**Kick-off: autonomous floor scrubber robot**

Schools, clinics and small shops with 200 to 1,000 m² of hard floor often have one caretaker and no time to scrub. They need a robot that wets, scrubs and dries the floor by itself each day. We make floor-cleaning machines and will sell it from our catalogue, 1,500 a year.

**Work**
- Scrub a path at least 350 mm wide at 0.7 m/s or more.
- Carry 10 L of clean water and take back 10 L of dirty water.
- Run for 2 h and recharge overnight.
- Press on the floor with up to 50 N, set by the user.

**Where it goes**
- At most 560 mm long and wide, 700 mm high and 40 kg dry.
- Turn round in a 700 mm aisle.
- Cross bevelled door sills up to 10 mm high and ramps of 1 in 20.
- Its underside is always wet with detergent.

**People**
- One press must cut power to every drive, even if one switch contact sticks. From full speed it must then stop within 0.25 m.
- It must notice stairs in time, and feel a touch of 20 N at the front or rear.
- The caretaker empties, fills and cleans it, and changes brush and battery, without tools.

**Fits**
- Our wall dock has two sprung contacts on the robot's centre line, 230 and 259 mm above the floor. They reach 40 mm out from the dock's face.

**Our shop**
- The largest moulding press takes parts up to 600 mm square.
- Everything is put together by hand on one bench, with ordinary screwdrivers and small presses.

**Design reasoning**

**Turning in a 700 mm aisle**

I start with the aisle, because it fixes the wheels. Two driven wheels at the rear are the usual layout. On a body 500 mm long, an axle 150 mm behind the middle puts the front corner 414 mm from the turning centre, so the robot sweeps 830 mm and sticks. With the axle only 14 mm behind the middle, the farthest point is the front edge of the side bosses, at about 304 mm. It sweeps about 610 mm.

The water only passes from one tank to the other, so the heaviest state is 35 kg plus 10 kg, or 441 N. A ramp of 1 in 20 takes 22 N. Brush, blades and rolling add perhaps 40 N. Two 130 mm hub motors of 5 N m give 2 × 5 / 0.065 = 154 N. They need no gearbox and leave the middle of the chassis free. Each fixed axle is clamped in a milled aluminium bracket. Half the weight, 28 mm out from the bracket's face, bends the hollow axle at about 22 MPa.

A central axle needs a caster at each end, and two rigid casters would lift the driven wheels off the floor at a sill. So the rear caster rides on a sprung rod with 18 mm of travel. A 10 mm sill under the front caster, 199 mm ahead of the axle, asks for about 10 mm of it. The spring is preloaded to 56 N, which presses the nose down with about 56 × 0.2 = 11 N m. A full robot on the ramp, with its mass taken over the axle and 0.3 m up, tips back with 7 N m.

**Scrubbing in 93 mm of length**

A disc brush as wide as the path would take over 350 mm of a 560 mm body, and the blower, pump and casters need that room under the chassis. Two small discs need two drives and leave a strip between them. A 70 mm roller scrubs 411 mm under a hood only 93 mm long. It lies ahead of the wheels with a 430 mm rubber blade behind it, so the tyres run on dried floor.

At 50 N and a friction of 0.4, the roller needs 50 × 0.4 × 0.035 = 0.70 N m. A 0.28 N m motor through a 16 to 48 tooth belt gives 0.84 N m before losses. A motor inside the 35 mm core would save the belt, but this one is 52 mm across. The motor therefore sits above the roller, and the shaft runs in two sealed bearings behind a lip seal.

The roller hangs in a glass-filled polypropylene carrier, which slides out to the right behind a door with a quarter-turn knob. Its rails are the hooks of an aluminium beam. They have the same section over all 420 mm, so the beam is an extrusion.

The head moves on two 12 mm rods, 20 mm up and 10 mm down. A rigid actuator would press hard on every high tile, so it pushes through a spring of 6 N/mm with 6 N of preload. The head weighs about 3 kg and the blades take about 15 N, both estimates. For 50 N on the brush the rod runs on (50 + 15 − 30 − 6) / 6 = 4.8 mm past contact. The head can then still rise 13 mm. The actuator gives 150 N, well above the 30 N lift.

**Ten litres out, ten litres back**

One tank with a flexible bag for the dirty water would save room, but its folds can't be wiped clean. I take two tanks. The recovery tank stands in a moulded well near the axle and lifts out through the lid. The clean tank wraps round it and slides out backward, so neither has to move for the other.

The clean tank is a closed hollow with two arms, and no core could be drawn out of it. It is rotationally moulded in polyethylene. The recovery tank is open at the top, so it is injection moulded in polypropylene. A baffle props its wide walls against the suction, and the suction itself pulls the lid onto its gasket.

The dirty water has to reach 572 mm above the floor, which is 5.6 kPa if the pipe were full of water. An 8 kPa blower covers that. A float shuts its pipe when the tank is full.

**Frame, covers and wiring**

The chassis is 4 mm steel, thick enough to tap for M4. Four posts carry a 6 mm aluminium floor above it, and folded 2 mm sheets carry the head plate. Those sheets are too thin to tap and get clinch nuts. The covers are injection moulded, mostly in ABS. The largest, the bumper, is about 500 mm square and fits our 600 mm press. Its walls lean 0.6° to leave the mould.

Motors, pump, blower, battery, drivers, computer, lidar, cameras and sensors are bought. The harness climbs the dry front bay through bushed holes in the chassis, floor and head plate. The suction hose, water tube and roller motor lead have slack for the head's travel.

Assembly runs upward from the chassis: running gear, scrub head, bumper and deck, floor and electronics, clean tank, head plate, battery, covers, well, top rim, recovery tank, then lid and screen. For the fuses, four screws free the front skirt. For a belt, the whole head drops out below.

**Stopping**

The stop button has two contacts. Each holds one of two relays in series, so either one cuts the main supply of every drive. Spring-applied brakes of 4 N m give 123 N at the tyres, and 45 kg at 0.8 m/s carries 14.4 J, so the brakes alone need 0.12 m. A camera under the brow looks down at the floor 0.3 m ahead of the bumper, and six cliff sensors back it up at a creep.

The bumper slides 6 mm each way on four springs, 6.9 N/mm in all. Its switches trip after 2 mm, at 14 N plus friction.

**Check against the brief**

- **Size and mass:** met, at 500 × 504 × 629 mm and 35 kg dry, or 36 kg with the larger battery; the limits are 560 × 560 × 700 mm and 40 kg.
- **Aisle:** met, at about 610 of 700 mm.
- **Path and speed:** met, at 411 mm and 0.8 m/s against 350 mm and 0.7 m/s. Without overlap, 1,000 m² takes 51 minutes.
- **Run time:** missed. 25.2 V × 20 Ah / 240 W = 2.1 h from a new pack that is used to the end, but only 1.7 h once age has brought it down to 80 %. So the pack must grow to at least 25 Ah, which at 80 % still gives 2.1 h but may weigh 0.9 kg more. Blower, roller and wheels alone can take 120 + 0.70 × 94 + 40 × 0.8 = 218 W before losses; brakes, pump, valve and electronics add about 50 W. At 268 W, 2 h at 80 % would take 27 Ah, so the draw must be measured, and the room in the battery bay checked, before the size is fixed.
- **Recharging:** met if the dock supplies 4 A. The charging lead is fused at 5 A; at 4 A the pack takes 5 h, or 6.3 h with 25 Ah, plus the final taper.
- **Water:** about 10 L each, to be confirmed by filling. The full sensor sits 525 mm above the floor, where the recovery tank holds about 10 L. About 30 mm lower (1 L / 3.2 dm²) it would ask for emptying at 9 L. The half-sunk float shuts at 540 mm, 15 mm above the sensor; with its seat 10 mm lower, only 5 mm would be left between them. The pump's 200 mL/min empties the clean tank in 50 minutes, so a large floor needs a refill.
- **Scrubbing force:** met by calculation, as 50 N takes 4.8 of the 8 mm that the rod can run on past contact; to be tested with real blades, and drying with it. Setting the force from the screen is still to be programmed.
- **Sills and ramps:** the rear bumper edge keeps 5 mm of its 17 mm clearance on both. The controller raises the head at every sill and ramp that is marked on its map. At a sill it must, because the belt guard hangs only 7 mm above the floor in work. Grip on a wet bevel is to be tested. On the ramp at full scrubbing force, the floor's push on the brush would add 50 × 0.13 = 6.5 N m to the 7 N m that tip the robot back. That is more than the caster spring's 11 N m, so the robot crosses ramps without scrubbing them. With both tanks empty the robot may need to roll onto a sill rather than start against it.
- **Stop:** either contact cuts the drives' main supply. One contact also feeds the brakes, and the resistor that charges this supply before the relays close. Its current reaches them through a small relay that the other contact holds, so either contact cuts both. Without that relay, one stuck contact would let a small current flow on, or leave the brakes to the controller. The full cut is to be tested. Distance is to be tested too, because grip will decide it; I estimate 0.18 m with empty tanks, plus 0.04 m for a delay of 50 ms.
- **Stairs:** missed backward; forward, to be tested together with the stopping distance. The camera's spot lies 0.365 m ahead of the front caster's wheel, which leaves (0.365 − 0.22) / 0.8 = 0.18 s to notice an edge. The front cliff sensors are only 37 mm ahead of that wheel. Backward, the rear caster crosses an edge before any sensor sees it, so a pair must be added behind it.
- **Touch:** 14 N plus friction, to be tested. The bumper doesn't feel the sides, where ultrasonic sensors must do. At full speed its 6 mm can't absorb a stop, so it is a last sense for creeping. So the controller slows the robot to 0.05 m/s before anything that the lidar sees ahead is within 50 mm; backward, where the lidar is blind, the robot never drives faster than that. If switch and brakes take 50 ms, it then rolls on 2.5 mm and brakes within 0.5 mm, and 4 mm are left after the switch trips. The 50 ms are an estimate, to be tested.
- **Tool-free care:** met for the battery and both tanks. For the brush it is to be tested with wet hands: the door's knob lies flush, and a groove 1.6 mm deep might take a coin to turn it. So the knob is a bar between two openings, and a well in the door lets the fingertips in 11 mm deep. The well's floor is 2.5 mm thick and ends 0.3 mm in front of the cam. The brush also needs its own length free on the right.
- **Wet underside:** missed until the bare aluminium is coated, then to be tested. The chassis is painted, and the head's rods and the brush's shafts are stainless. So are the axle clamps, the bumper switches' brackets, the casters' forks and stems, and the nuts of caster and lift, because zinc plating wouldn't last in detergent that never dries. The wheel brackets and the head's aluminium parts are still bare and need a coating that withstands alkali.
- **Dock:** met. The stud tips lie 9 and 15 mm behind the bumper's front, within the contacts' 40 mm.
- **Bench:** missed for both tanks and the latches, which have welded joints. These must be bought ready welded or be redesigned.

Two more compromises remain. Along a wall, 36 mm stays unscrubbed on the right and 57 mm on the left. The head also can't roll sideways, so bristles and blades must follow a floor that leans across the path.

**Open points**

The model that follows doesn't have these changes yet.

- **Holds up its release:** battery, rear cliff sensors, coating of the aluminium, welded joints.

design.py (build123d, millimetres) builds the pieces and their assembly, and ends with product, the parts list, where each made piece names the folder of its shop programs. Its other words: bodies: what moves as one, the first standing still; joins: how the copies of a body hold; joints: a tree, each at 0 in the pose drawn; stops: copies that meet at the end of a range; couples: gears, screws, belts and cables; followers: pushed along until they touch; rolls: how it runs on the floor; springs: their two ends; cables: drawn only; order: each copy with the way it comes from, and how far; show: about six seconds of the product at work; along: threaded on before the wire is fixed; pushed: stays until it is moved on; slings: cloth or cord fast to two bodies; carries: the load of its use; yearly: how many are made in a year; spec: the ratings, loads, sizes and flows of such a product; drives: what moves each axis; tools: tool points with their payload. Part 1 of 4:

FILE: design.py
"""Autonomous roller scrubber-dryer. X is forward, Y to its left, Z up."""
import functools
import math

from build123d import *


ADD, CUT, KEEP = Mode.ADD, Mode.SUBTRACT, Mode.INTERSECT
SIDES = (1, -1)
WALL, THIN, DRAFT = 3, 2.5, 0.6
PILOT, CLEAR3, CLEAR4, CLEAR5, CLEAR6, PIN_SEAT_D, INSERT_D, CLINCH_D, BOND = 2.3, 3.4, 4.5, 5.5, 6.6, 2.98, 4, 5.4, 0.02
WIDE4 = 5.5  # M4 holes in large mouldings take up the scatter of their shrinkage

# Every plan is a rounded square: corner centres, and a radius that changes with height
BASE_X, BASE_Y, BODY_X, BODY_Y = 85, 82, 81, 84
BASE_R, DECK_R, LEDGE_R, PLINTH_R = 165, 163.4, 146, 144
SKIRT_R, WAIST_R, BAND_R, RIM_R, TOP_R, FLANGE_R = 162, 115, 113, 120, 100, 88
BUMPER_Z, DECK_Z, TANK_Z, SKIRT_Z, BAND_Z, HEAD_Z, VISOR_Z, RIM_Z, TOP_Z = 17, 162, 183, 194, 427, 437, 455, 589, 612
LEAN = math.degrees(math.atan((SKIRT_R - WAIST_R) / (BAND_Z - SKIRT_Z)))
HEAD_R, HEAD_DRAFT, SEAM_X, GAP = 114.5, 0.75, -9, 0.6

# Base
HALF_WIDTH = 252
BOSS = [(32, 0), (159, 0), (159, 119, 41), (32, 64, 8)]
KNOB_X, KNOB_Z, KNOB_D, KNOB_BORE, KNOB_WELL_D, PAD_D, PAD_T = 116, 56, 49, 10.4, 44, 60, 1
KNOB_LEAD_D, KNOB_LEAD_L, KNOB_LEAD_ANGLE = 11.6, 2, 20  # lead-in for the knob's O-ring, ISO 3601-2
BRUSH_HINGE, KNUCKLE_D, KNUCKLES = (160.5, -234), 6.4, ((BUMPER_Z, 27), (46, 56))
CORNER_SCREWS = [(sx * 155, sy * 216) for sx in SIDES for sy in SIDES]
# The bumper slides fore and aft under the deck, on four feet
BUMP, BUMPER_TOP, DECK_POST_D = 6, DECK_Z - WALL - 0.5, 10
BUMPER_FEET = [(sx * 194, sy * 176) for sx in SIDES for sy in SIDES]
DECK_WELLS = [(167, -177), (167, -109), (168, 79), (168, 150)]
PLINTH_WELLS = [(x, s * y) for x, y in ((-85, 135), (-180, 75)) for s in SIDES]
DECK_DRAINS = [(228, s * 43) for s in SIDES]
SUPPORT_X, SUPPORT_Y, SUPPORT_SPAN, SUPPORT_FOOT, SUPPORT_W, SUPPORT_Z, SUPPORT_PITCH, SUPPORT_FIN = -8.5, 230, 80, 15, 32, 186.5, 97, 46
SUPPORT_SCREWS = [(SUPPORT_X + k * SUPPORT_PITCH / 2, s * (SUPPORT_Y + 3)) for s in SIDES for k in SIDES]
CORE = [(SEAM_X + 2, -213, 4), (57, -213, 4), (156, -38, 4), (156, 38, 4), (57, 213, 4), (SEAM_X + 2, 213, 4)]
CORE_SCREWS = [(x, s * y) for x, y in ((55, 202), (132, 62)) for s in SIDES]
LIDAR_X, LIDAR_W, LIDAR_D, LIDAR_TOP, LIDAR_PITCH = 196, 68, 47, 190, 54

# Skirt, battery door and brow
DOOR_X, DOOR_Z0, DOOR_Z1, DOOR_R, DOOR_GAP = 138, 204, 382, 11, 1.1
DOOR_PIN_X, DOOR_PIN_DEPTH, DOOR_NOTCH_Z, MAGNET_Z = 125, 5.5, 298, 260
BROW_TIP, BROW_TILT, BROW_W, BROW_SLOT = (229, 0, 386), 49, 88, (86, 10, 375.5)
SONAR_W, SONAR_H, SONAR_FRONT_Z, SONAR_Z, SONAR_X = 50, 26, 349, 477, -51
STUD_Z, STUD_D, TONGUE_T, TONGUE_PLAY = (230, 259), 11, 4, 0.4
BAND_SCREW_Z, BAND_SCREW_X, BAND_SCREW_Y, BAND_HOLES = 430.5, 2, 61, [s * (22 + 6 * k) for s in SIDES for k in range(9)]

# Head and top
VENT_X, VENT_Z, VENT_W, VENT_H = -57, (554.5, 562.5, 570.5), 38, 3.6
CAP_W, CAP_H, CAP_Z = 80, 50, 550
EYE_W, EYE_H, EYE_Z, CAMERA_Z = 92, 35, 551, 556
SHELL_SCREWS_FRONT = [(x, s * y) for x, y in ((177, 70), (40, 180)) for s in SIDES]
SHELL_SCREWS_REAR = [(x, s * y) for x, y in ((-177, 70), (-95, 179)) for s in SIDES]
LID_X, LID_PIN_Z, LID_LIP_Z, LID_SLOT, TRAY_Z = 66, 606.5, 601, (-163, 90, 4), 593
STAY_FOOT, STAY_HEAD, STAY_Z, DAM_X = (-12, 160), (-60, 172), 603, 76
EJECTOR_AT, EJECTOR_D, LID_PRESS, LID_POP, LIGHT_Z, LIGHT_T = (-172.5, 0), 10, 2.5, 18, (594, 602), 1.8
SCREEN_X, SCREEN_W, SCREEN_L, SCREEN_Z = 124.5, 152, 81, 606
SCREEN_T = 7
STOP_AT, STOP_D, HEIGHT = (136.5, 131), 25, 629
PANEL_FEET, PANEL_HOOKS, HOOK_W, BARB = [(x, s * y) for x, y in ((84, 160), (164, 98)) for s in SIDES], ((104, 168), (148, 108)), 8, 0.7

# Clean tank of 10 litres and its latches
TANK_TOP, TANK_WALL, NOTCH_X, NOTCH_Y = 424, 3.5, -156, 112
LATCH_TURN, LATCH_W, LATCH_Z, RECESS_Z, POCKET_Z = 21, 82, 374, 348, 400
LATCH_PIN_U, LATCH_PIN_Z, RECESS_U, TOOTH_U, LATCH_SPRING_U, LATCH_OPEN = 104.5, 415, 98, 72, 85, 19.7
GRIP_W, GRIP_Z, TOOTH_L, TOOTH_RAMP = 76, (366.5, 386), 36, 20
FILLER_AT, FILLER_D, FILLER_Z = (-46, 148), 32, 406
OUTLET_X, OUTLET_Z, GROMMET_D, SOCKET_X, OUTLET_TAIL, SUMP_X = -218, 174, 10, -182, -243, -233.5

# Recovery tank of 10 litres and its well
WELL_X, WELL_L, WELL_W, WELL_R, WELL_TOP, WELL_DRAFT = -66, 180, 224, 30, 590, 0.75
WELL_FEET = [(x, s * 82) for x in (-128, -4) for s in SIDES]
TOP_SCREWS = [(x, s * 128) for x in (-132, 22) for s in SIDES]
BIN_Z, BIN_TOP, BIN_STEPS, BIN_STEP, BIN_WALL = 169.5, 597, (275, 380, 485), 1.2, 3.2
EAR_W, EAR_Y, EAR_LIP_Z, FINGER_Y, FINGER_Z = 84, 138, 585, 163, 564
CHANNEL_X, CHANNEL_W, CHANNEL_Y, BAFFLE_Y, BAFFLE_Z = -96, 40, -86, -22.5, 200
RISER_AT, AIR_AT, WELL_DRAIN, PIPE_D, PIPE_TOP = (-18, 0), (-100, 45), (WELL_X, -30), 32, 572
FLOAT_Z, FLOAT_H, FLOAT_RISE, STRAINER_Z, FULL_Z = 505, 30, 20, 505, 525
FLOAT_SEAT = FLOAT_Z + FLOAT_H + FLOAT_RISE

# Frame
CHASSIS_Z, CHASSIS_T, FLOOR_Z, FLOOR_T, PLATE_Z, SHEET = 138, 4, 203, 6, 434.5, 2
UNDER_Z = CHASSIS_Z - CHASSIS_T
CHASSIS_R = 159.5
POSTS = [(x, s * y) for x, y in ((26, 192), (130, 40)) for s in SIDES]
WING_X, WING_Y, WING_FEET, WING_HEADS = -7, 114, (130, 200), (128, 162)
TRAY_X, TRAY_W, TRAY_SCREWS, WINDOW_Z = 146, 250, (-108, 108), (362, 418)
BATTERY_X, BATTERY_L, BATTERY_H, BATTERY_Y = 77, 82, 162, (-190, -42)
CRADLE_SCREWS = [(BATTERY_X + k * 18, y) for k in SIDES for y in (-170, -70)]
PLUG_Z, PLUG_PITCH, CATCH_Y, CATCH_Z, CATCH_HOLE, CATCH_STROKE = 245, 56, BATTERY_Y[0] - 4.2, 250, 8.3, 7.6
CHASSIS_WAYS, FLOOR_WAY, PLATE_WAY, WAY_D = [(44, s * 92) for s in SIDES], (62, 100), (60, -6), 51
TUBE_WAY, TUBE_WAY_D = (SOCKET_X + 10, 0), 16

# Running gear
AXLE_X, WHEEL_D, WHEEL_W, TRACK, AXLE_D, AXLE_FLATS = -14, 130, 44, 392, 15, 13
AXLE_Z = WHEEL_D / 2
BRACKET_Y, BRACKET_T, BRACKET_PITCH, CLAMP_PITCH, CLAMP_T = 156, 24, 52, 30, 8
CASTER_X, CASTER_D, CASTER_TRAIL, CASTER_TOP, CASTER_T, STEM_L = 200, 50, 15, 65, 4, 20
CASTER_SCREWS = [(kx * 12, ky * 53) for kx in SIDES for ky in SIDES]
CASTER_RISE, BUSH_D, CASTER_ROD_L = 18, 18, 74
FEELER_X, FEELER_Y, FEELER_Z, FEELER_T, FEELER_H, FEELER_PITCH = 212, 79, 72, 3, 13, 22
# Cliff sensors ahead of the front caster, and ahead of and behind each driven wheel: x, y and turn
CLIFFS, CLIFF_PITCH = [(x, s * y, turn) for x, y, turn in ((222, 114, 90), (172, 190, 0), (-172, 190, 0)) for s in SIDES], 18

# Scrub head
ROLLER_X, ROLLER_D, ROLLER_Y = KNOB_X, 70, (-217, 196)
LAY_OVER = 2  # the blades meet the floor so much before the brush does, and trail bent when it scrubs
ROLLER_Z = ROLLER_D / 2 + LAY_OVER
HOOD_X, HOOD_Y, HOOD_Z, RAIL_Z, BEAM_Z, BEAM_Y, END_WALL = 63, (-222, 208), 11, 80, 84.5, 210, 3.7
PORT_W, PORT_H, PORT_Z, PORT_BOX_W, UNION_PITCH = 44, 18, 40, 80, 62
BLADE_T, BLADE_H, KNOBS_Z, BLADE_KNOBS = 3, 25, 16, [-8 + 50 * k for k in range(-4, 5)]
KNOB_HEAD, KNOB_H, LIP_X, FRONT_BLADE_T, DUCT_Z, NOTCH = 14, 4, 76, 2, 22.5, 5
SPRAY_X, SPRAY_D, JET_D, SPRAY_HOLES, SPRAY_CLIPS = 129, 8, 0.5, [-183 + 50 * k for k in range(8)], (-158, 100)
BEAM_BOLTS = [(ROLLER_X + s * 31.3, 78.3) for s in SIDES]
MOTOR_X, MOTOR_Z, MOTOR_D, MOTOR_L, MOTOR_PCD, PLATE_T = 100, 111.5, 52, 88, 38, 5
BELT_Y, BELT_W, BELT_PITCH, TEETH, HOUSING_PCD, IDLER_PITCH = 233, 9, 3, (16, 48), 36, 44
ACTUATOR_PITCH, GUIDE_PITCH, ROD_Z, ROD_L = 48, 32, 172, 97
LIFT_X, GUIDE_Y, GUIDE_D, GUIDE_TOP, BRIDGE_Z, BRIDGE_W, BRIDGE_PITCH, LIFT, DROP, FLOAT = 108, 80, 12, 180, 118, 40, 64, 20, 10, 18
ELBOW_SCREWS = [(s * 15, 72) for s in SIDES]
FLANK_PLATE, GUARD_TOP, GUARD_H, GUARD_WALL = BEAM_Y + PLATE_T, 66, 26.5, 2
GUARD, GUARD_SCREWS = [(87, 72), (87, 9, 28), (159, 9, 28), (132, 72)], [(82, 60), (142, 60)]

# Blower, pump and electrics
BLOWER_TOP, BLOWER_D, BLOWER_H, CAN_Z, CAN_D = 124, 100, 74, 38, 128
PUMP_AT, PUMP_PITCH, VALVE_AT, VALVE_PITCH, BARB_Z = (-100, -95), 50, (-17, -95), 44, 112
POWER_BOARD, POWER_Z, CONTROL_BOARD, CONTROL_AT, STANDOFF = (200, 100), 272, (90, 100), (85, -94), 6
COMPUTER_AT, WHEEL_DRIVER_AT, ROLLER_DRIVER_AT, SPEAKER_AT, ANTENNA_AT = (80, 92), (72, 312), (78, 172), (-48, 143), (-48, -143)
LEVEL_AT, EYE_POST_X, CAMERA_PITCH = (-36, 150), 167.5, 45


# ---------------------------------------------------------------- planes, outlines and small solids
def tan(degrees):
    return math.tan(math.radians(degrees))


def level(z):
    """Sketch plane with x and y."""
    return Plane.XY.offset(z)


def flank(y):
    """Sketch plane with x and z; it faces -Y."""
    return Plane((0, y, 0), (1, 0, 0), (0, -1, 0))


def across(x):
    """Sketch plane with y and z; it faces +X."""
    return Plane((x, 0, 0), (0, 1, 0), (1, 0, 0))


def polar(r, angles, at=(0, 0)):
    return [(at[0] + r * math.cos(math.radians(a)), at[1] + r * math.sin(math.radians(a))) for a in angles]


def pair(at, dx=0, dy=0):
    return [(at[0] + s * dx / 2, at[1] + s * dy / 2) for s in SIDES]


def oblong(w, h, r=0, at=(0, 0)):
    return [(at[0] + sx * w / 2, at[1] + sy * h / 2, r) for sx, sy in ((-1, -1), (1, -1), (1, 1), (-1, 1))]


def span(x0, x1, y0, y1, r=0):
    return oblong(abs(x1 - x0), abs(y1 - y0), r, ((x0 + x1) / 2, (y0 + y1) / 2))


def slot(w, h, at=(0, 0)):
    return oblong(w, h, min(w, h) / 2, at)


def plan(r, x=BODY_X, y=BODY_Y):
    return oblong(2 * (x + r), 2 * (y + r), r)


def corners(points):
    """Each corner of an outline (x, y, radius), anticlockwise: its point, its radius, the ways in and out."""
    points = [(*p, 0)[:3] for p in points]
    if sum(a[0] * b[1] - b[0] * a[1] for a, b in zip(points, points[1:] + points[:1])) < 0:
        points.reverse()
    spots = [Vector(*p[:2]) for p in points]
    return [(p, points[k][2], (p - spots[k - 1]).normalized(), (spots[(k + 1) % len(spots)] - p).normalized()) for k, p in enumerate(spots)]


def outline(points, plane=Plane.XY):
    """A face of straight lines with rounded corners."""
    turns, edges = [], []
    for p, r, a, b in corners(points):
        half = math.radians(a.get_angle(b)) / 2
        reach = r * math.tan(half)
        turns.append((p - a * reach, p + (b - a).normalized() * (r / math.cos(half) - r) if r else None, p + b * reach))
    for (start, middle, end), following in zip(turns, turns[1:] + turns[:1]):
        if middle is not None:
            edges.append(Edge.make_three_point_arc(start, middle, end))
        if (following[0] - end).length > 1e-6:
            edges.append(Edge.make_line(end, following[0]))
    return plane * Face(Wire(edges))


def inset(points, by):
    """The outline moved inward; outward if negative."""
    moved = []
    for p, r, a, b in corners(points):
        q = p + Vector(-a.Y - b.Y, a.X + b.X) * (by / (1 + a.dot(b)))
        moved.append((q.X, q.Y, max(r - math.copysign(1, a.cross(b).Z) * by, 0.3) if r else 0))
    return moved


def drafted(points, plane, height, draft=DRAFT):
    """The two ends of a prism that narrows away from its plane."""
    return [outline(points, plane), outline(inset(points, abs(height) * tan(draft)), plane.offset(height))]


def disc(d, plane=Plane.XY, at=(0, 0)):
    return plane * Face(Wire.make_circle(d / 2, Plane((*at, 0))))


def rod(d, at, along, length, draft=0):
    """A pin, boss or hole from a point along a direction."""
    plane = Plane(Vector(at), z_dir=Vector(along))
    return Solid.make_cone(d / 2, d / 2 - length * tan(draft), length, plane) if draft else Solid.make_cylinder(d / 2, length, plane)


def pegs(d, spots, z0, z1, draft=0):
    """Upright pins, bosses or holes, d across at z0."""
    return [rod(d, (x, y, z0), (0, 0, z1 - z0), abs(z1 - z0), draft) for x, y in spots]


def block(x0, x1, y0, y1, z0, z1):
    return Solid.make_box(abs(x1 - x0), abs(y1 - y0), abs(z1 - z0), Plane((min(x0, x1), min(y0, y1), min(z0, z1))))


def strip(path, t, plane):
    """Section of a sheet bent along this middle line, with an inner radius of one thickness."""
    ways = [(Vector(*b) - Vector(*a)).normalized() for a, b in zip(path, path[1:])]
    faces = {1: [], -1: []}
    for p, a, b in zip(path, ways[:1] + ways, ways + ways[-1:]):
        turn = a.cross(b).Z
        for side in SIDES:
            q = Vector(*p) + Vector(-a.Y - b.Y, a.X + b.X) * (side * t / 2 / (1 + a.dot(b)))
            faces[side].append((q.X, q.Y, 0 if abs(turn) < 1e-9 else t if turn * side > 0 else 2 * t))
    return outline(faces[1] + faces[-1][::-1], plane)


def turned(profile):
    """Half section (radius, z) of a round piece."""
    return outline(profile, flank(0))


BASE = ((BASE_X, -BASE_Y), (BASE_X, BASE_Y), (-BASE_X, BASE_Y), (-BASE_X, -BASE_Y))
BODY = ((BODY_X, -BODY_Y), (BODY_X, BODY_Y), (-BODY_X, BODY_Y), (-BODY_X, -BODY_Y))
# The skirt's flanks close in toward the front, for draft
NOSE_Y, TAIL_Y = (BODY_Y - (x - SEAM_X) * tan(DRAFT) for x in (BODY_X, -BODY_X))
NOSE = ((BODY_X, -NOSE_Y), (BODY_X, NOSE_Y), (-BODY_X, TAIL_Y), (-BODY_X, -TAIL_Y))


def ring(profile, centres=BODY):
    """A section (radius, z) carried round the four corners and along the four sides."""
    parts = []
    for k, (p, _, a, b) in enumerate(corners(centres)):
        facing = lambda way: outline(profile, Plane(p, (way.Y, -way.X, 0), -way))
        parts.append(Solid.revolve(facing(a), a.get_angle(b), Axis(p, (0, 0, 1))))
        parts.append(Solid.extrude(facing(b), Vector(*centres[(k + 1) % 4]) - p))
    if heights := [p[1] for p in profile if p[0] == 0]:
        parts.append(Solid.extrude(outline(centres, level(min(heights))), (0, 0, max(heights) - min(heights))))
    return parts[0].fuse(*parts[1:]).clean()


def hull(profile, centres=BODY):
    """The solid inside a side profile (radius, z) that runs from bottom to top."""
    return ring([(0, profile[0][1]), *profile, (0, profile[-1][1])], centres)


def base_r(z):
    return BASE_R - (z - BUMPER_Z) * tan(DRAFT)


def skirt_r(z, depth=0):
    return SKIRT_R - (z - SKIRT_Z) * tan(LEAN) - depth / math.cos(math.radians(LEAN))


def head_r(z):
    return HEAD_R + (z - HEAD_Z) * tan(HEAD_DRAFT)


@functools.cache
def base_hull(depth=0, z0=0, z1=DECK_Z):
    return hull([(base_r(z) - depth, z) for z in (z0, z1)], BASE)


@functools.cache
def skirt_hull(depth=0, centres=NOSE):
    return hull([(skirt_r(z, depth), z) for z in (SKIRT_Z - 20, HEAD_Z)], centres)


def well_plan(z, by=0):
    return inset(oblong(WELL_L, WELL_W, WELL_R, (WELL_X, 0)), by + (WELL_TOP - z) * tan(WELL_DRAFT))


def on_head(way, offset, z):
    """Plane on the outside of the head's wall, facing out: way is (0, 1), (0, -1), (1, 0) or (-1, 0)."""
    reach = head_r(z) + (BODY_X if way[0] else BODY_Y)
    return Plane((way[0] * reach if way[0] else offset, way[1] * reach if way[1] else offset, z), (-way[1], way[0], 0), (*way, -tan(HEAD_DRAFT)))


def on_nose(z):
    """Plane on the middle of the skirt's front, facing out."""
    return Plane((BODY_X + skirt_r(z), 0, z), (0, 1, 0), (1, 0, tan(LEAN)))


def on_skirt(x, z, depth):
    """The point so deep under the skirt's right front corner."""
    return Vector(x, -NOSE_Y - math.sqrt(skirt_r(z, depth) ** 2 - (x - BODY_X) ** 2), z)


def latch_place(side):
    """Latch coordinates: x points out of the tank's corner."""
    return Pos(-BODY_X, side * BODY_Y) * Rot(0, 0, side * (90 + LATCH_TURN))


BROW = Plane(BROW_TIP, (0, 1, 0), (1, 0, -tan(BROW_TILT)))
SONARS = [on_head((0, 1), SONAR_X, SONAR_Z), on_head((0, -1), SONAR_X, SONAR_Z), on_head((-1, 0), 0, SONAR_Z), on_nose(SONAR_FRONT_Z)]
CAP, EYE = on_head((-1, 0), 0, CAP_Z), on_head((1, 0), 0, EYE_Z).offset(-1)
DOOR_PINS = [on_skirt(DOOR_PIN_X, z, DOOR_PIN_DEPTH) for z in (DOOR_Z0, DOOR_Z1)]
DOOR_AXIS = (DOOR_PINS[1] - DOOR_PINS[0]).normalized()
MAGNET = Plane((4, (4 - SEAM_X) * tan(DRAFT) - BODY_Y - skirt_r(MAGNET_Z), MAGNET_Z), (1, tan(DRAFT), 0), (tan(DRAFT), -1, tan(LEAN)))
BAND_SCREWS = [Plane((BODY_X + BAND_R, s * BAND_SCREW_Y, BAND_SCREW_Z), z_dir=(1, 0, 0)) for s in SIDES]
BAND_SCREWS += [Plane((BAND_SCREW_X, s * (BODY_Y + BAND_R), BAND_SCREW_Z), z_dir=(0, s, 0)) for s in SIDES]


# ---------------------------------------------------------------- base covers
def boss_outline(z0, by=0, splay=0):
    """The brush door from the side; splay widens its foot, for draft."""
    return [(x + splay * (2 * k - 1), z0, r) if k < 2 else (x, z, r) for k, (x, z, r) in enumerate(inset(BOSS, by))]


LEFT_FACE = Plane((0, HALF_WIDTH, BUMPER_Z), z_dir=(0, 1, tan(DRAFT)))


def left_boss(by, z0):
    """The bulge over the belt; its face and sides lean in for draft."""
    with BuildPart() as part:
        extrude(outline(boss_outline(z0, by, 1.5), flank(HALF_WIDTH + 2)), 45)
        split(bisect_by=LEFT_FACE.offset(-PAD_T - by), keep=Keep.BOTTOM)
        face = part.faces().sort_by(Axis.Y)[-1]
        fillet(face.edges().sort_by(Axis.Z)[1:], 4 - by)
    return part.part


@functools.cache
def bumper_outside():
    with BuildPart() as part:
        add(hull([(BASE_R, BUMPER_Z), (base_r(BUMPER_TOP), BUMPER_TOP, 0.5)], BASE))
        # border round the brush door
        with BuildPart():
            extrude(outline(boss_outline(0, -5, 1.2), flank(-215)), 45)
            add(base_hull(-2, BUMPER_Z), mode=KEEP)
        add(left_boss(0, BUMPER_Z))
        # a round pad lies opposite the knob; it runs down to the edge so that it draws
        r = PAD_D / 2
        with BuildPart():
            extrude(outline([(KNOB_X - r - 1, BUMPER_Z), (KNOB_X + r + 1, BUMPER_Z), (KNOB_X + r, KNOB_Z + r, r), (KNOB_X - r, KNOB_Z + r, r)], flank(HALF_WIDTH + 1)), 4)
            split(bisect_by=LEFT_FACE, keep=Keep.BOTTOM)
    return part.part


def make_bumper(drilled=True):
    ledge, (hx, hy), room = BUMPER_TOP - WALL, BRUSH_HINGE, DECK_POST_D / 2 + 0.8
    with BuildPart() as part:
        add(bumper_outside())
        add([base_hull(WALL, 0, ledge), left_boss(WALL, 0)], mode=CUT)
        # the wall is thinner where the lifted belt comes near it as the bumper gives
        with BuildPart(mode=CUT):
            extrude(outline([(116, 80), (137, 80), (133, 109, 5), (120, 109, 5)], flank(HALF_WIDTH)), 25)
            add(base_hull(1.2), mode=KEEP)
        extrude(outline(plan(LEDGE_R, BASE_X + BUMP + 1, BASE_Y), level(ledge)), WALL, mode=CUT)
        extrude(outline(boss_outline(0, -GAP, 1.1), flank(-215)), 45, mode=CUT)
        # notches in the ledge run along the deck's posts, and hollow feet slide on the chassis
        for x, y in CORNER_SCREWS + SUPPORT_SCREWS:
            extrude(outline(span(x - BUMP - room, x + BUMP + room, 0.8 * y, y + math.copysign(room, y), 5.5), level(ledge)), WALL, mode=CUT)
        for x, y in BUMPER_FEET:
            extrude(outline(oblong(20, 20, 4, (x + math.copysign(3, x), y + math.copysign(3, y))), level(ledge)), WALL)
        add(pegs(9, BUMPER_FEET, ledge, CHASSIS_Z, DRAFT))
        add(pegs(4.6, BUMPER_FEET, BUMPER_TOP, CHASSIS_Z + WALL, DRAFT), mode=CUT)
        # two knuckles carry the door's pin at both ends; they stand outside so that the carrier passes
        for z0, z1 in KNUCKLES:
            add(pegs(KNUCKLE_D, [BRUSH_HINGE], z0, z1, DRAFT))
            loft(drafted(span(hx - 0.3, hx + 2.3, hy, hy + 6), level(z0), z1 - z0), ruled=True)
        if drilled:
            add(pegs(2.9, [BRUSH_HINGE], BUMPER_Z, KNUCKLES[1][1]), mode=CUT)
    return part.part


def plinth(side):
    y, x = BASE_Y + PLINTH_R, -BASE_X - PLINTH_R
    points = [(-68, NOTCH_Y + 4, 5), (-68, y, 5), (x, y, PLINTH_R), (x, 22, 5), (NOTCH_X - 3, 22, 5), (NOTCH_X - 3, NOTCH_Y + 4, 34)]
    return [(x, side * y, r) for x, y, r in points]


SOCKET_SCREWS = [(SOCKET_X, s * 14) for s in SIDES]
LEVEL_SCREWS = [(LEVEL_AT[0], LEVEL_AT[1] + s * 20) for s in SIDES]


def make_deck():
    under = DECK_Z - WALL
    with BuildPart() as part:
        add(hull([(DECK_R, under), (DECK_R, DECK_Z, 2.5)], BASE))
        # hollow plinths under the clean tank
        for side in SIDES:
            loft(drafted(plinth(side), level(DECK_Z), TANK_Z - DECK_Z, 2), ruled=True)
            loft(drafted(inset(plinth(side), WALL), level(under), TANK_Z - DECK_Z, 2), ruled=True, mode=CUT)
        # openings for the well, the core and the lidar, and the screen behind the lidar
        extrude(outline(well_plan(DECK_Z, -1.5), level(under)), WALL, mode=CUT)
        extrude(outline([(x, y, 10) for x, y, _ in inset(CORE, 7)], level(under)), WALL, mode=CUT)
        extrude(outline(oblong(LIDAR_W + 4, LIDAR_W + 4, 8, (LIDAR_X, 0)), level(under)), WALL, mode=CUT)
        loft(drafted(span(156.6, 159.8, -38, 38), level(DECK_Z), FLOOR_Z - FLOOR_T - DECK_Z - 1), ruled=True)
        # screw wells that stand on the chassis
        add(pegs(14, DECK_WELLS, under, CHASSIS_Z, 1))
        add(pegs(9, DECK_WELLS, DECK_Z, CHASSIS_Z + WALL, 1), mode=CUT)
        # deeper ones take the full tank's weight from the plinths
        add(pegs(15, PLINTH_WELLS, TANK_Z - WALL, CHASSIS_Z, 1))
        add(pegs(10, PLINTH_WELLS, TANK_Z, CHASSIS_Z + WALL, 1) + pegs(WIDE4, DECK_WELLS + PLINTH_WELLS, CHASSIS_Z, CHASSIS_Z + WALL), mode=CUT)
        # posts round the edge hold the deck clear of the bumper
        add(pegs(DECK_POST_D, CORNER_SCREWS + SUPPORT_SCREWS, under, CHASSIS_Z, 0.5))
        add(pegs(WIDE4 + 0.4, CORNER_SCREWS + SUPPORT_SCREWS, CHASSIS_Z, DECK_Z, 0.5) + pegs(7, DECK_DRAINS, under, DECK_Z), mode=CUT)
        # bosses for the water socket and the level sensor, holes for their tube and lead
        add(pegs(6.5, SOCKET_SCREWS + LEVEL_SCREWS, under, under - 6, 1))
        add(pegs(PILOT, SOCKET_SCREWS + LEVEL_SCREWS, DECK_Z, under - 6), mode=CUT)
        add(pegs(12, [TUBE_WAY, (LEVEL_AT[0] + 22, LEVEL_AT[1])], under, DECK_Z), mode=CUT)
    return part.part


def brush_door_body(by):
    with BuildPart() as part:
        loft([outline(boss_outline(0, by), flank(-222)), outline(boss_outline(0, by + 0.5), flank(by - HALF_WIDTH))], ruled=True)
        fillet(part.faces().sort_by(Axis.Y)[0].edges().sort_by(Axis.Z)[1:], 4 - by)
        split(bisect_by=Plane((0, -222, BUMPER_Z), z_dir=(0, tan(DRAFT), 1)))
    return part.part


def make_brush_door(drilled=True):
    face, (hx, hy), low, high = -HALF_WIDTH, BRUSH_HINGE, KNUCKLES[0][1] + 0.25, KNUCKLES[1][0] - 0.25
    with BuildPart() as part:
        add(brush_door_body(0))
        add(brush_door_body(THIN), mode=CUT)
        add(base_hull(WALL), mode=CUT)
        # seat of the knob, behind it a well for the fingertips, and in the well's middle the bearing
        add(rod(KNOB_D + 5.5, (KNOB_X, face + 1, KNOB_Z), (0, 1, 0), 4.5, 1))
        add(rod(KNOB_WELL_D + 5, (KNOB_X, face + 5.5, KNOB_Z), (0, 1, 0), 8, 1))
        add([rod(KNOB_D + 0.7, (KNOB_X, face, KNOB_Z), (0, 1, 0), 3, 1), rod(KNOB_WELL_D, (KNOB_X, face, KNOB_Z), (0, 1, 0), 11, 1)], mode=CUT)
        add(rod(15.8, (KNOB_X, face + 13.5, KNOB_Z), (0, -1, 0), 10.5, 1))
        add(rod(9.8, (KNOB_X, face + 13.5, KNOB_Z), (0, -1, 0), 8 - KNOB_LEAD_L, 1), mode=CUT)
        add(rod(KNOB_LEAD_D, (KNOB_X, face + 3, KNOB_Z), (0, 1, 0), KNOB_LEAD_L, KNOB_LEAD_ANGLE), mode=CUT)
        # ribs that stop the cam after a quarter turn
        for w, h, dx, dz in ((12, 2.4, 11.9, 30), (2.4, 12, -30, -11.9)):
            loft(drafted(oblong(w, h, 0, (KNOB_X + dx, KNOB_Z + dz)), flank(face + THIN), -13.5, 0.5), ruled=True)
        # room for the bumper's knuckles, and the door's own between them
        for z0, z1, y in ((0, low, hy - 4.2), (high, KNUCKLES[1][1] + 0.3, hy - 4.2), (0, KNUCKLES[1][1] + 6, hy + 2)):
            loft(drafted(span(hx - 10, hx + 5, z0, z1), flank(y), -16, -DRAFT), ruled=True, mode=CUT)
        add(pegs(KNUCKLE_D, [BRUSH_HINGE], low + 0.1, high - 0.1))
        if drilled:
            add([rod(KNOB_BORE, (KNOB_X, face, KNOB_Z), (0, 1, 0), 20), *pegs(3.2, [BRUSH_HINGE], low - 1, high + 1)], mode=CUT)
    return part.part


def make_knob():
    """Face at z = 0, stem toward -z."""
    with BuildPart() as part:
        revolve(turned([(0, 0), (KNOB_D / 2, 0, 0.6), (KNOB_D / 2, -3), (5, -3), (5, -7), (3.9, -7), (3.9, -9.2), (5, -9.2), (5, -13.8), (0, -13.8)]), Axis.Z)
        extrude(outline(oblong(7, 7, 1), level(-13.8)), -1.8)
        # two openings let the fingertips into the door's well, on both sides of a bar with its hub
        with BuildPart(mode=CUT):
            extrude(disc(KNOB_WELL_D - 1, level(1)), -5)
            add([block(-25, 25, -5, 5, -5, 2), *pegs(16, [(0, 0)], -5, 2)], mode=CUT)
        add(pegs(PILOT, [(0, 0)], -15.6, -4), mode=CUT)
    return part.part


def make_cam():
    """Tongue of the brush door's lock."""
    with BuildPart() as part:
        extrude(outline(span(-6, 6, 0, 49, 3)), SHEET)
        extrude(disc(18), SHEET)
        extrude(outline(oblong(7.2, 7.2, 1)), SHEET, mode=CUT)
    return part.part


def make_left_tank_support():
    half, high = SUPPORT_SPAN / 2 - 1, SUPPORT_Z - DECK_Z - 1
    foot = half + 1 + SUPPORT_FOOT
    with BuildPart() as part:
        extrude(strip([(-foot, 1), (-half, 1), (-half, high), (half, high), (half, 1), (foot, 1)], SHEET, flank(SUPPORT_W / 2)), SUPPORT_W)
        add(pegs(CLEAR4, [(s * SUPPORT_PITCH / 2, 3) for s in SIDES], 0, SHEET), mode=CUT)
        # the rear leg runs on under the tank, with a notch in its edge
        tip, top = -SUPPORT_W / 2 - SUPPORT_FIN, high - 4
        extrude(outline([(0, 5), (tip, 5, 3), (tip, top, 3), (0, top)], across(-half - 1)), SHEET)
        extrude(outline(oblong(13, 16, 5, (-40, top)), across(-half - 1)), SHEET, mode=CUT)
    return part.part


def make_right_tank_support():
    with BuildPart() as part:
        add(mirror(make_left_tank_support(), Plane.XZ, mode=Mode.PRIVATE))
    return part.part


def make_core_housing():
    top = FLOOR_Z - FLOOR_T
    with BuildPart() as part:
        loft(drafted(CORE, level(DECK_Z), top - DECK_Z, 1), ruled=True)
        loft(drafted(inset(CORE, THIN), level(DECK_Z), top - DECK_Z - THIN, 1), ruled=True, mode=CUT)
        # top flange with its bosses, and the gap for the well
        extrude(outline([(x, y, 3) for x, y, _ in inset(CORE, 7)], level(top)), -THIN, mode=CUT)
        add(pegs(13, CORE_SCREWS, top - THIN, top) + pegs(6.5, CORE_SCREWS, top - THIN, top - 10, 1))
        add(pegs(PILOT, CORE_SCREWS, top, top - 10), mode=CUT)
        loft(drafted(span(-20, 10, -111, 111), level(DECK_Z), top - DECK_Z), ruled=True, mode=CUT)
    return part.part


# ---------------------------------------------------------------- skirt and battery door
def brow(by):
    half = BROW_W / 2
    section = inset([(-half - 40, -37), (half + 40, -37), (half, 0, 12), (-half, 0, 12)], by)
    with BuildPart() as part:
        extrude(outline(section, BROW.offset(-by)), -56)
        add(block(BODY_X + WAIST_R - 8, 260, -100, 100, 300, BAND_Z - 1 - by), mode=KEEP)
    return part.part


@functools.cache
def brow_blended():
    """The brow, which flows into the wall."""
    half, wall = BROW_W / 2, on_nose(BROW_TIP[2])
    with BuildPart() as part:
        extrude(outline([(-half - 76, -70), (half + 76, -70), (half, 0, 12), (-half, 0, 12)], BROW.offset(6)), -80)
        split(bisect_by=wall.offset(-1))
        extrude(outline(oblong(300, 200), wall), -2)
        skin = max(part.faces().filter_by(wall), key=lambda f: wall.to_local_coords(f.center()).Z)
        fillet(skin.inner_wires()[0].edges().sort_by(Axis.Z)[1:], 12)
        split(bisect_by=BROW, keep=Keep.BOTTOM)
        add(block(150, 260, 2 - BODY_Y, BODY_Y - 2, 300, BAND_Z - 0.2), mode=KEEP)
        fillet(part.faces().filter_by(BROW)[0].edges().sort_by(Axis.X)[-3:], 3)
    return part.part


@functools.cache
def skirt_outside():
    tongue, top = BAND_R - THIN - TONGUE_PLAY, PLATE_Z - 0.2
    with BuildPart() as part:
        add(hull([(SKIRT_R, SKIRT_Z), (skirt_r(BAND_Z - 0.2), BAND_Z - 0.2), (tongue, BAND_Z - 0.2), (tongue, top)], NOSE))
        add(brow_blended())
        add(block(-300, SEAM_X, -300, 300, 0, 700), mode=CUT)
    return part.part


def doorway(by):
    """The battery door's outline from the side; it opens toward the rear, for draft."""
    rise = (DOOR_X - SEAM_X) * tan(DRAFT) / 2
    return inset([(SEAM_X - 10, DOOR_Z0 - rise), (DOOR_X, DOOR_Z0 + rise, DOOR_R), (DOOR_X, DOOR_Z1 - rise, DOOR_R), (SEAM_X - 10, DOOR_Z1 + rise)], by)


def make_skirt(drilled=True):
    tongue, step = BAND_R - THIN - TONGUE_PLAY - TONGUE_T, BAND_Z - 1
    with BuildPart() as part:
        add(skirt_outside())
        add(hull([(skirt_r(SKIRT_Z - 1, WALL), SKIRT_Z - 1), (skirt_r(step - 10, WALL), step - 10), (tongue, step), (tongue, HEAD_Z)], NOSE), mode=CUT)
        add(brow(WALL), mode=CUT)
        extrude(outline(doorway(0), flank(-150)), 120, mode=CUT)
        # the sill falls inward, square to the leaning hinge
        add(Solid.extrude(outline(doorway(0), flank(DOOR_PINS[0].Y - 6)), (0, 16, -16 * tan(LEAN + 4))), mode=CUT)
        # lugs for the door's pins
        for pin, z in zip(DOOR_PINS, (DOOR_Z0 - 6.5, DOOR_Z1 + 1)):
            with BuildPart():
                loft(drafted(span(-270, pin.Y + 5, z, z + 4.5), across(175), DOOR_PIN_X - 180, 0.5), ruled=True)
                add(skirt_hull(1), mode=KEEP)
        # windows for the lower camera, the sonar and the charging studs
        width, height, z = BROW_SLOT
        loft(drafted(slot(width, height, (0, z)), across(203), 28, 1), ruled=True, mode=CUT)
        loft(drafted(slot(SONAR_W + 0.6, SONAR_H + 0.6, (0, SONAR_FRONT_Z)), across(204), 14, 1), ruled=True, mode=CUT)
        add([rod(5.4, on_nose(z).origin - (6, 0, 0.3), (1, 0, 0), 8) for z in STUD_Z], mode=CUT)
        if drilled:
            add([rod(INSERT_D, p.origin, -p.z_dir, 12) for p in BAND_SCREWS], mode=CUT)
            add([rod(PIN_SEAT_D, DOOR_PINS[0], -DOOR_AXIS, 12), rod(PIN_SEAT_D, DOOR_PINS[1], DOOR_AXIS, 8)], mode=CUT)
    return part.part


def make_battery_door(drilled=True):
    with BuildPart() as part:
        extrude(outline(doorway(DOOR_GAP), flank(-150)), 120)
        add(skirt_hull(0), mode=KEEP)
        add([skirt_hull(WALL), block(-50, SEAM_X, -300, 0, 0, 700)], mode=CUT)
        extrude(outline(oblong(10, 37, 3, (SEAM_X, DOOR_NOTCH_Z)), flank(-150)), 120, mode=CUT)
        # hinge knuckles and the magnet's seat
        for z in (DOOR_Z0 + 7, DOOR_Z1 - 7):
            pin = on_skirt(DOOR_PIN_X, z, DOOR_PIN_DEPTH)
            with BuildPart():
                loft(drafted(oblong(8, 4, 1, (DOOR_PIN_X, z)), flank(pin.Y - 8), -12), ruled=True)
                add(skirt_hull(1), mode=KEEP)
        with BuildPart():
            add(rod(14, MAGNET.origin + (0, 1, -1), (0, 1, 0), 7, 1))
            add([skirt_hull(6)], mode=CUT)
            add(skirt_hull(1), mode=KEEP)
            add(rod(10.8, MAGNET.origin + (0, 0, -0.9), (0, 1, 0), 9), mode=CUT)
        if drilled:
            add([rod(3.2, DOOR_PINS[0], DOOR_AXIS, 13), rod(3.2, DOOR_PINS[1], -DOOR_AXIS, 13)], mode=CUT)
    return part.part


# Half section; it bears on the skirt at z = 0
STUD = [(0, -13.5), (1.5, -13.5), (2, -13), (2, 0), (STUD_D / 2, 0), (STUD_D / 2, 1.5, 0.5), (3.5, 1.5), (3.5, 5.5, 3), (0, 5.5)]


def make_charging_stud():
    with BuildPart() as part:
        revolve(turned(STUD), Axis.Z)
    return part.part


# ---------------------------------------------------------------- head and top
def make_trim_band(drilled=True):
    outer = [(BAND_R + (BAND_SCREW_Z - z) * tan(DRAFT), z) for z in (BAND_Z, HEAD_Z)]
    inner = [(BAND_R - THIN + (PLATE_Z - z) * tan(DRAFT), z) for z in (PLATE_Z, BAND_Z)]
    with BuildPart() as part:
        add(ring([*outer, (FLANGE_R, HEAD_Z), (FLANGE_R, PLATE_Z), *inner]))
        add(pegs(WIDE4, SHELL_SCREWS_FRONT + SHELL_SCREWS_REAR, PLATE_Z, HEAD_Z), mode=CUT)
        if drilled:
            add([rod(3.2, p.origin + p.z_dir, -p.z_dir, 4) for p in BAND_SCREWS], mode=CUT)
            add([rod(3.5, (-BODY_X - BAND_R - 1, y, BAND_SCREW_Z), (1, 0, 0), 4) for y in BAND_HOLES], mode=CUT)
    return part.part


@functools.cache
def head_room():
    """The inside of the head shell, with the gap that the visor fills."""
    floor = HEAD_Z + WALL
    with BuildPart() as part:
        add(hull([(FLANGE_R, HEAD_Z), (FLANGE_R, floor), (head_r(floor) - WALL, floor), (head_r(TRAY_Z) - WALL, TRAY_Z)]))
        extrude(outline([(SEAM_X, VISOR_Z), (250, VISOR_Z), (250, TRAY_Z), (SEAM_X - 1.4, TRAY_Z)], flank(250)), 500)
    return part.part


def make_head_shell():
    with BuildPart() as part:
        add(hull([(HEAD_R, HEAD_Z, 1.5), (head_r(TRAY_Z - 1), TRAY_Z - 1)]))
        add(head_room(), mode=CUT)
        add(pegs(WIDE4, SHELL_SCREWS_FRONT + SHELL_SCREWS_REAR, HEAD_Z, HEAD_Z + WALL), mode=CUT)
        for z in VENT_Z:
            extrude(outline(slot(VENT_W, VENT_H, (VENT_X, z)), flank(0)), 250, both=True, mode=CUT)
        extrude(outline(slot(SONAR_W + 0.5, SONAR_H + 0.5, (SONAR_X, SONAR_Z)), flank(0)), 250, both=True, mode=CUT)
        extrude(outline(slot(SONAR_W + 0.5, SONAR_H + 0.5, (0, SONAR_Z)), across(-180)), -30, mode=CUT)
        extrude(outline(oblong(CAP_W, CAP_H, 10, (0, CAP_Z)), across(-180)), -30, mode=CUT)
    return part.part


def visor_profile(by):
    foot, top, knee = HEAD_Z + WALL + by, TRAY_Z - 1 + by, VISOR_Z + 0.2 + by
    return [(head_r(foot) - WALL - 0.3 - by, foot), (head_r(knee) - WALL - 0.3 - by, knee), (head_r(knee) - 1 - by, knee), (head_r(top) - 1 - by, top)]


def visor_outside():
    with BuildPart() as part:
        add(hull(visor_profile(0)))
        extrude(outline([(-300, HEAD_Z), (SEAM_X + 1.8, HEAD_Z), (SEAM_X + 0.2, TRAY_Z), (-300, TRAY_Z)], flank(250)), 500, mode=CUT)
    return part.part


def make_visor():
    foot = HEAD_Z + WALL
    with BuildPart() as part:
        add(visor_outside())
        add([hull(visor_profile(THIN)), hull([(FLANGE_R, foot - 1), (FLANGE_R, foot + WALL)])], mode=CUT)
        add(pegs(WIDE4, SHELL_SCREWS_FRONT, foot, foot + THIN), mode=CUT)
        extrude(outline(oblong(EYE_W + 0.4, EYE_H + 0.4, 16.2, (0, EYE_Z)), across(180)), 30, mode=CUT)
    return part.part

def make_camera_bezel():
    """The visor's outer face is at z = 0."""
    with BuildPart() as part:
        loft(drafted(oblong(EYE_W, EYE_H, 16), level(-THIN), THIN, 1), ruled=True)
        loft(drafted(oblong(EYE_W + 10, EYE_H + 10, 18), level(-THIN - 2), 2, 1), ruled=True)
        loft(drafted(oblong(EYE_W - 3, EYE_H - 3, 14.5), level(-THIN - 2), -2, 20), ruled=True)
        loft(drafted(oblong(EYE_W - 3, EYE_H - 3, 14.5), level(0), -4.5, 25), ruled=True, mode=CUT)
        extrude(outline(slot(74, 15, (0, CAMERA_Z - EYE_Z - 1))), -8, mode=CUT)
    return part.part


def make_switch_box():
    """Behind the blue cap; the wall's outer face is at z = 0."""
    with BuildPart() as part:
        extrude(outline(oblong(CAP_W + 12, CAP_H + 12, 12), level(-WALL)), -2)
        loft(drafted(oblong(CAP_W - 2, CAP_H - 2, 9), level(-WALL - 2), -10, 1), ruled=True)
        loft(drafted(oblong(CAP_W - 6, CAP_H - 6, 7), level(-WALL), -10, 1), ruled=True, mode=CUT)
        extrude(outline(oblong(19, 12.7)), -20, mode=CUT)  # panel opening of a 21 x 15 rocker switch
    return part.part


def make_switch_cap():
    with BuildPart() as part:
        extrude(outline(oblong(CAP_W - 0.6, CAP_H - 0.6, 9.7), level(0.5)), -WALL - 0.5)
        fillet(part.faces().sort_by(Axis.Z)[-1].edges(), 1)
        loft(drafted(oblong(CAP_W - 5.5, CAP_H - 5.5, 7.25), level(-WALL), -6, 1), ruled=True)
        loft(drafted(oblong(CAP_W - 10, CAP_H - 10, 5), level(-WALL - 6), 6.8, 1), ruled=True, mode=CUT)
        # a pip over each end of the rocker
        add(pegs(3, pair((0, 0), 12), 0.8 - WALL, -7.6, 1))
    return part.part


RIM_RIBS = [(0, s * BODY_Y, s * 90, x) for s in SIDES for x in (-60, 30)] + [(s * BODY_X, 0, 90 - s * 90, y) for s in SIDES for y in (-60, 60)]
LID_PADS = [(-BODY_X - TOP_R + 3, s * 60) for s in SIDES]


def finger_pocket(side, by=0):
    """Room for a hand round each grip of the recovery tank; it is open to the well, and drains into it."""
    shape = span(WELL_X - EAR_W / 2 - 3, WELL_X + EAR_W / 2 + 3, side * 90, side * FINGER_Y, 8)
    with BuildPart() as part:
        loft(drafted(inset(shape, -by), level(TRAY_Z), FINGER_Z - by - TRAY_Z, 1), ruled=True)
        add(tank_way(), mode=CUT)
    return part.part


def tank_way():
    with BuildPart() as part:
        loft(drafted(well_plan(WELL_TOP, THIN), level(TRAY_Z), FINGER_Z - WALL - TRAY_Z, -DRAFT), ruled=True)
    return part.part


def make_top_rim(drilled=True):
    """Opal, so that the light strip in its hollow shines through all round."""
    inner, floor = TOP_R + GAP, TRAY_Z - WALL
    with BuildPart() as part:
        add(hull([(RIM_R, RIM_Z), (RIM_R - 0.4, TOP_Z, 15)]))
        add(hull([(inner, TRAY_Z), (inner + 0.3, TOP_Z + 1)]), mode=CUT)
        add(hull([(RIM_R, RIM_Z - 1), (RIM_R - WALL, RIM_Z - 1), (RIM_R - WALL, floor)]), mode=CUT)
        add(ring([(inner + WALL, floor), (RIM_R - WALL, floor), (RIM_R - WALL - 0.3, TOP_Z - WALL, 12), (inner + WALL + 0.3, TOP_Z - WALL)]), mode=CUT)
        # ribs that stand on the head's wall
        for x, y, turn, along in RIM_RIBS:
            rib = Plane(Pos(x, y, TOP_Z - 2) * Rot(0, 0, turn))
            with BuildPart():
                loft(drafted(span(inner + WALL + LIGHT_T + 1, RIM_R - 1, along - 1, along + 1), rib, TRAY_Z + 1 - TOP_Z, 0.5), ruled=True)
                add(hull([(RIM_R - 1, RIM_Z), (RIM_R - 1.4, TOP_Z - 1, 14)]), mode=KEEP)
        # the tray under the lid: openings for the recovery tank, the screen's lead, the stop button and the lid's ejector
        add(tank_way(), mode=CUT)
        extrude(outline(oblong(50, 90, 8, (SCREEN_X, 0)), level(floor)), WALL, mode=CUT)
        add(pegs(32, [STOP_AT], floor, TRAY_Z) + pegs(EJECTOR_D, [EJECTOR_AT], floor, TRAY_Z) + pegs(CLEAR4, TOP_SCREWS, floor, TRAY_Z), mode=CUT)
        add([block(x - HOOK_W / 2 - 0.3, x + HOOK_W / 2 + 0.3, s * (y - 3.5), s * (y + 0.1), floor, TRAY_Z) for x, y in PANEL_HOOKS for s in SIDES], mode=CUT)
        # a dam keeps spills off those openings; a frame carries the screen and walls in its lead; a boss holds the lid's stay
        loft(drafted(oblong(2, 2 * (BODY_Y + inner + 1), 0, (DAM_X, 0)), level(TRAY_Z), 5, 1), ruled=True)
        frame, high = oblong(SCREEN_L - 5, SCREEN_W - 12, 8, (SCREEN_X, 0)), SCREEN_Z - SCREEN_T - TRAY_Z
        loft(drafted(frame, level(TRAY_Z), high, 1), ruled=True)
        loft(drafted(inset(frame, 2.2), level(TRAY_Z), high, -1), ruled=True, mode=CUT)
        add([finger_pocket(side, THIN) for side in SIDES])
        add([finger_pocket(side) for side in SIDES], mode=CUT)
        add(pegs(6.5, [STAY_FOOT], floor, TRAY_Z - 9, 1))
        add(pegs(PILOT, [STAY_FOOT], TRAY_Z, TRAY_Z - 7), mode=CUT)
        for at in LID_PADS:
            loft(drafted(oblong(8, 3, 0, at), level(TRAY_Z), LID_LIP_Z - LID_PRESS - TRAY_Z, 1), ruled=True)
        if drilled:
            add([rod(PIN_SEAT_D, (LID_X, s * (BODY_Y + TOP_R), LID_PIN_Z), (0, s, 0), 5) for s in SIDES], mode=CUT)
    return part.part


def make_screen_panel():
    edge, under, catch = LID_X + TOP_Z - LID_PIN_Z + GAP, TOP_Z - WALL, TRAY_Z - WALL - 0.05
    shape = [(edge, -BODY_Y - TOP_R), (BODY_X + TOP_R, -BODY_Y - TOP_R, TOP_R), (BODY_X + TOP_R, BODY_Y + TOP_R, TOP_R), (edge, BODY_Y + TOP_R)]
    window = oblong(SCREEN_L, SCREEN_W, 1, (SCREEN_X, 0))
    with BuildPart() as part:
        extrude(outline(shape, level(under)), WALL)
        extrude(outline(inset(window, -THIN), level(under)), SCREEN_Z - under)
        loft(drafted(window, level(TOP_Z), SCREEN_Z - TOP_Z, 2), ruled=True, mode=CUT)
        add(pegs(16.2, [STOP_AT], under, TOP_Z), mode=CUT)  # panel hole for a 16 mm switch, IEC 60947-5-1
        # feet that stand on the rim's tray, and hooks that snap through it
        add(pegs(6.8, PANEL_FEET, under, TRAY_Z, DRAFT))
        add(pegs(3, PANEL_FEET, TRAY_Z, under, 0.5), mode=CUT)
        for x, y in PANEL_HOOKS:
            hook = [(y, under), (y, catch), (y + BARB, catch), (y + BARB, catch - 0.6), (y - 0.6, catch - 4), (y - 1.5, catch - 4), (y - 2, under)]
            for side in SIDES:
                with BuildPart():
                    extrude(outline([(side * u, z) for u, z in hook], across(x)), HOOK_W, both=True)
                    loft(drafted(oblong(HOOK_W, 10, 0, (x, side * y)), level(under), catch - 5 - under), ruled=True, mode=KEEP)
    return part.part


def make_lid(drilled=True):
    nose, under = TOP_Z - LID_PIN_Z, TOP_Z - WALL
    x, y = -BODY_X - TOP_R, BODY_Y + TOP_R
    shape = [(x, -y, TOP_R), (LID_X + 20, -y), (LID_X + 20, y), (x, y, TOP_R)]
    with BuildPart() as part:
        loft(drafted(shape, level(LID_LIP_Z), TOP_Z - LID_LIP_Z), ruled=True)
        loft(drafted(inset(shape, 4), level(LID_LIP_Z), under - LID_LIP_Z), ruled=True, mode=CUT)
        for rib in (-120, -40, 40, 120):
            loft(drafted(span(-150, LID_X - 10, rib - 0.9, rib + 0.9), level(under), -2.5, 1), ruled=True)
        add(pegs(6.5, [STAY_HEAD], under, STAY_Z, 1))
        add(pegs(PILOT, [STAY_HEAD], STAY_Z, STAY_Z + 7), mode=CUT)
        # the front edge is round about the hinge
        extrude(outline([(-200, LID_LIP_Z), (LID_X + nose, LID_LIP_Z, nose), (LID_X + nose, TOP_Z, nose), (-200, TOP_Z)], flank(0)), 200, both=True, mode=KEEP)
        extrude(outline(slot(LID_SLOT[2], LID_SLOT[1], (LID_SLOT[0], 0)), level(under)), WALL, mode=CUT)
        if drilled:
            add([rod(3.2, (LID_X, s * y, LID_PIN_Z), (0, -s, 0), 5) for s in SIDES], mode=CUT)
    return part.part


# ---------------------------------------------------------------- clean tank and its latches
def creases(solid):
    """The edges at which two faces meet at an angle."""
    normals = {}
    for face in solid.faces():
        for edge in face.edges():
            normals.setdefault(edge, []).append(face.normal_at(edge @ 0.5))
    return [edge for edge, ways in normals.items() if ways[0].get_angle(ways[-1]) > 10]


@functools.cache
def tank_body(by):
    """The tank's outside, or with by = its wall, the room inside."""
    low, top, edge, front = TANK_Z + by, TANK_TOP - by, 6 - by, SEAM_X - 1.5 - by
    with BuildPart() as part:
        add(hull([(skirt_r(low, by), low, edge), (skirt_r(top, by), top, edge)]))
        # the notch round the well, and the ends of the two arms
        notch = [(NOTCH_X, -NOTCH_Y, 32), (front + by, -NOTCH_Y, 7), (front + by, -300), (300, -300), (300, 300), (front + by, 300), (front + by, NOTCH_Y, 7), (NOTCH_X, NOTCH_Y, 32)]
        low_notch = [(x + 3.2 * (k in (0, 7)) + 1.2 * (k in (1, 2, 5, 6)), y - math.copysign(3.2, y) * (abs(y) == NOTCH_Y), *r) for k, (x, y, *r) in enumerate(notch)]
        notch = [(x - 1.2 * (k in (1, 2, 5, 6)), *rest) for k, (x, *rest) in enumerate(notch)]
        loft([outline(inset(low_notch, -by), level(TANK_Z - 1)), outline(inset(notch, -by), level(TANK_TOP + 1))], ruled=True, mode=CUT)
        fillet([e for e in part.edges(Select.NEW) if e.bounding_box().size.Z < 200 or abs(e.center().Y) > 200], 5 - by)
        hollows = [(Location(), span(-230, -140, -26, 26, 4), TANK_TOP - 9), (Location(), span(-76, 20, 90, 177, 12), FILLER_Z)]
        for side in SIDES:
            hollows += [(latch_place(side), span(u, 200, -LATCH_W / 2 - 0.6, LATCH_W / 2 + 0.6, 4), z) for u, z in ((RECESS_U, RECESS_Z), (TOOTH_U - 12, POCKET_Z))]
            # step over the tank support
            with BuildPart(mode=CUT) as step:
                extrude(outline(inset(span(SUPPORT_X - 45, 20, side * (SUPPORT_Y - 18), side * 300, 4), -by), level(SUPPORT_Z + by)), -20)
                fillet(step.faces().sort_by(Axis.Z)[-1].edges(), by + 0.5)
        for place, shape, z in hollows:
            with BuildPart(mode=CUT) as pocket:
                loft(drafted(inset(shape, -by), Plane(place * Pos(0, 0, z - by)), TANK_TOP + 5 - z, -DRAFT), ruled=True)
                fillet(pocket.faces().sort_by(Axis.Z)[0].edges(), by + 0.5)
        if by:  # the melt rounds the corners inside
            fillet([e for e in creases(part.part) if abs(e.center().Y) > NOTCH_Y], 1.4)
        else:  # the recesses blend into the wall
            fillet([e for e in creases(part.part) if abs(e.center().Z - RECESS_Z) < 0.01], 2)
    return part.part


def make_clean_tank(drilled=True):
    with BuildPart() as part:
        add(tank_body(0))
        add(tank_body(TANK_WALL), mode=CUT)
        if drilled:
            add(pegs(FILLER_D, [FILLER_AT], FILLER_Z, FILLER_Z - 6) + pegs(14, [(OUTLET_X, 0)], TANK_Z, TANK_Z + 6), mode=CUT)
    return part.part


def cone(depth, z0, z1):
    """The tank's corner in latch coordinates, so deep under its face."""
    return Solid.make_cone(skirt_r(z0, depth), skirt_r(z1, depth), z1 - z0, level(z0))


def latch_outside():
    half, top, neck = LATCH_W / 2, TANK_TOP - 1, LATCH_W / 2 - 5
    tee = [(half, LATCH_Z), (half - 0.4, LATCH_PIN_Z - 6), (neck, LATCH_PIN_Z - 6), (neck - 0.2, top)]
    with BuildPart() as part:
        revolve(turned([(0, LATCH_Z), (skirt_r(LATCH_Z), LATCH_Z), (skirt_r(top), top, 4), (0, top)]), Axis.Z)
        extrude(outline(tee + [(-y, z) for y, z in tee[::-1]], across(TOOTH_U - 3)), 80, mode=KEEP)
    return part.part


def make_latch(drilled=True):
    """The left one: its tooth's ramp points forward."""
    half, top, neck, heel, crest = LATCH_W / 2, TANK_TOP - 1, LATCH_W / 2 - 5, 11.4, PLATE_Z + 2
    with BuildPart() as part:
        add(latch_outside())
        revolve(turned([(0, LATCH_Z), (skirt_r(LATCH_Z, WALL), LATCH_Z), (skirt_r(top - WALL, WALL), top - WALL, 1), (0, top - WALL)]), Axis.Z, mode=CUT)
        # knuckles, the tooth that catches in the head plate, and the spring's peg
        for side in SIDES:
            with BuildPart():
                loft(drafted(span(LATCH_PIN_U - 5, 125, side * (neck - 4), side * (neck - 0.6)), level(top - 1), LATCH_PIN_Z - 4 - top), ruled=True)
                add(cone(1, LATCH_Z, top), mode=KEEP)
        with BuildPart():
            loft(drafted(span(RECESS_U - 0.2, 130, -1.2, 1.2), level(top - 1), POCKET_Z + 1 - top, 0.55), ruled=True)
            add(cone(1, LATCH_Z, top), mode=KEEP)
        with BuildPart():
            loft(drafted(span(TOOTH_U - 2, TOOTH_U + 2, heel - TOOTH_L, heel, 1), level(top), crest - top, 2), ruled=True)
            split(bisect_by=Plane((TOOTH_U, heel - 3, crest), z_dir=(0, -tan(TOOTH_RAMP), 1)), keep=Keep.BOTTOM)
        add(pegs(4.4, [(LATCH_SPRING_U, 0)], top - WALL, top - WALL - 3, 3))
        if drilled:
            add([rod(3.2, (LATCH_PIN_U, s * half, LATCH_PIN_Z), (0, -s, 0), 12) for s in SIDES], mode=CUT)
    return part.part


def make_right_latch(drilled=True):
    with BuildPart() as part:
        add(mirror(make_latch(drilled), Plane.XZ, mode=Mode.PRIVATE))
    return part.part


CHEEK = [(RECESS_U - 14, POCKET_Z + WALL), (RECESS_U, POCKET_Z + WALL), (LATCH_PIN_U + 5, LATCH_PIN_Z - 3), (LATCH_PIN_U + 4, TANK_TOP, 2), (RECESS_U - 13, TANK_TOP, 2)]
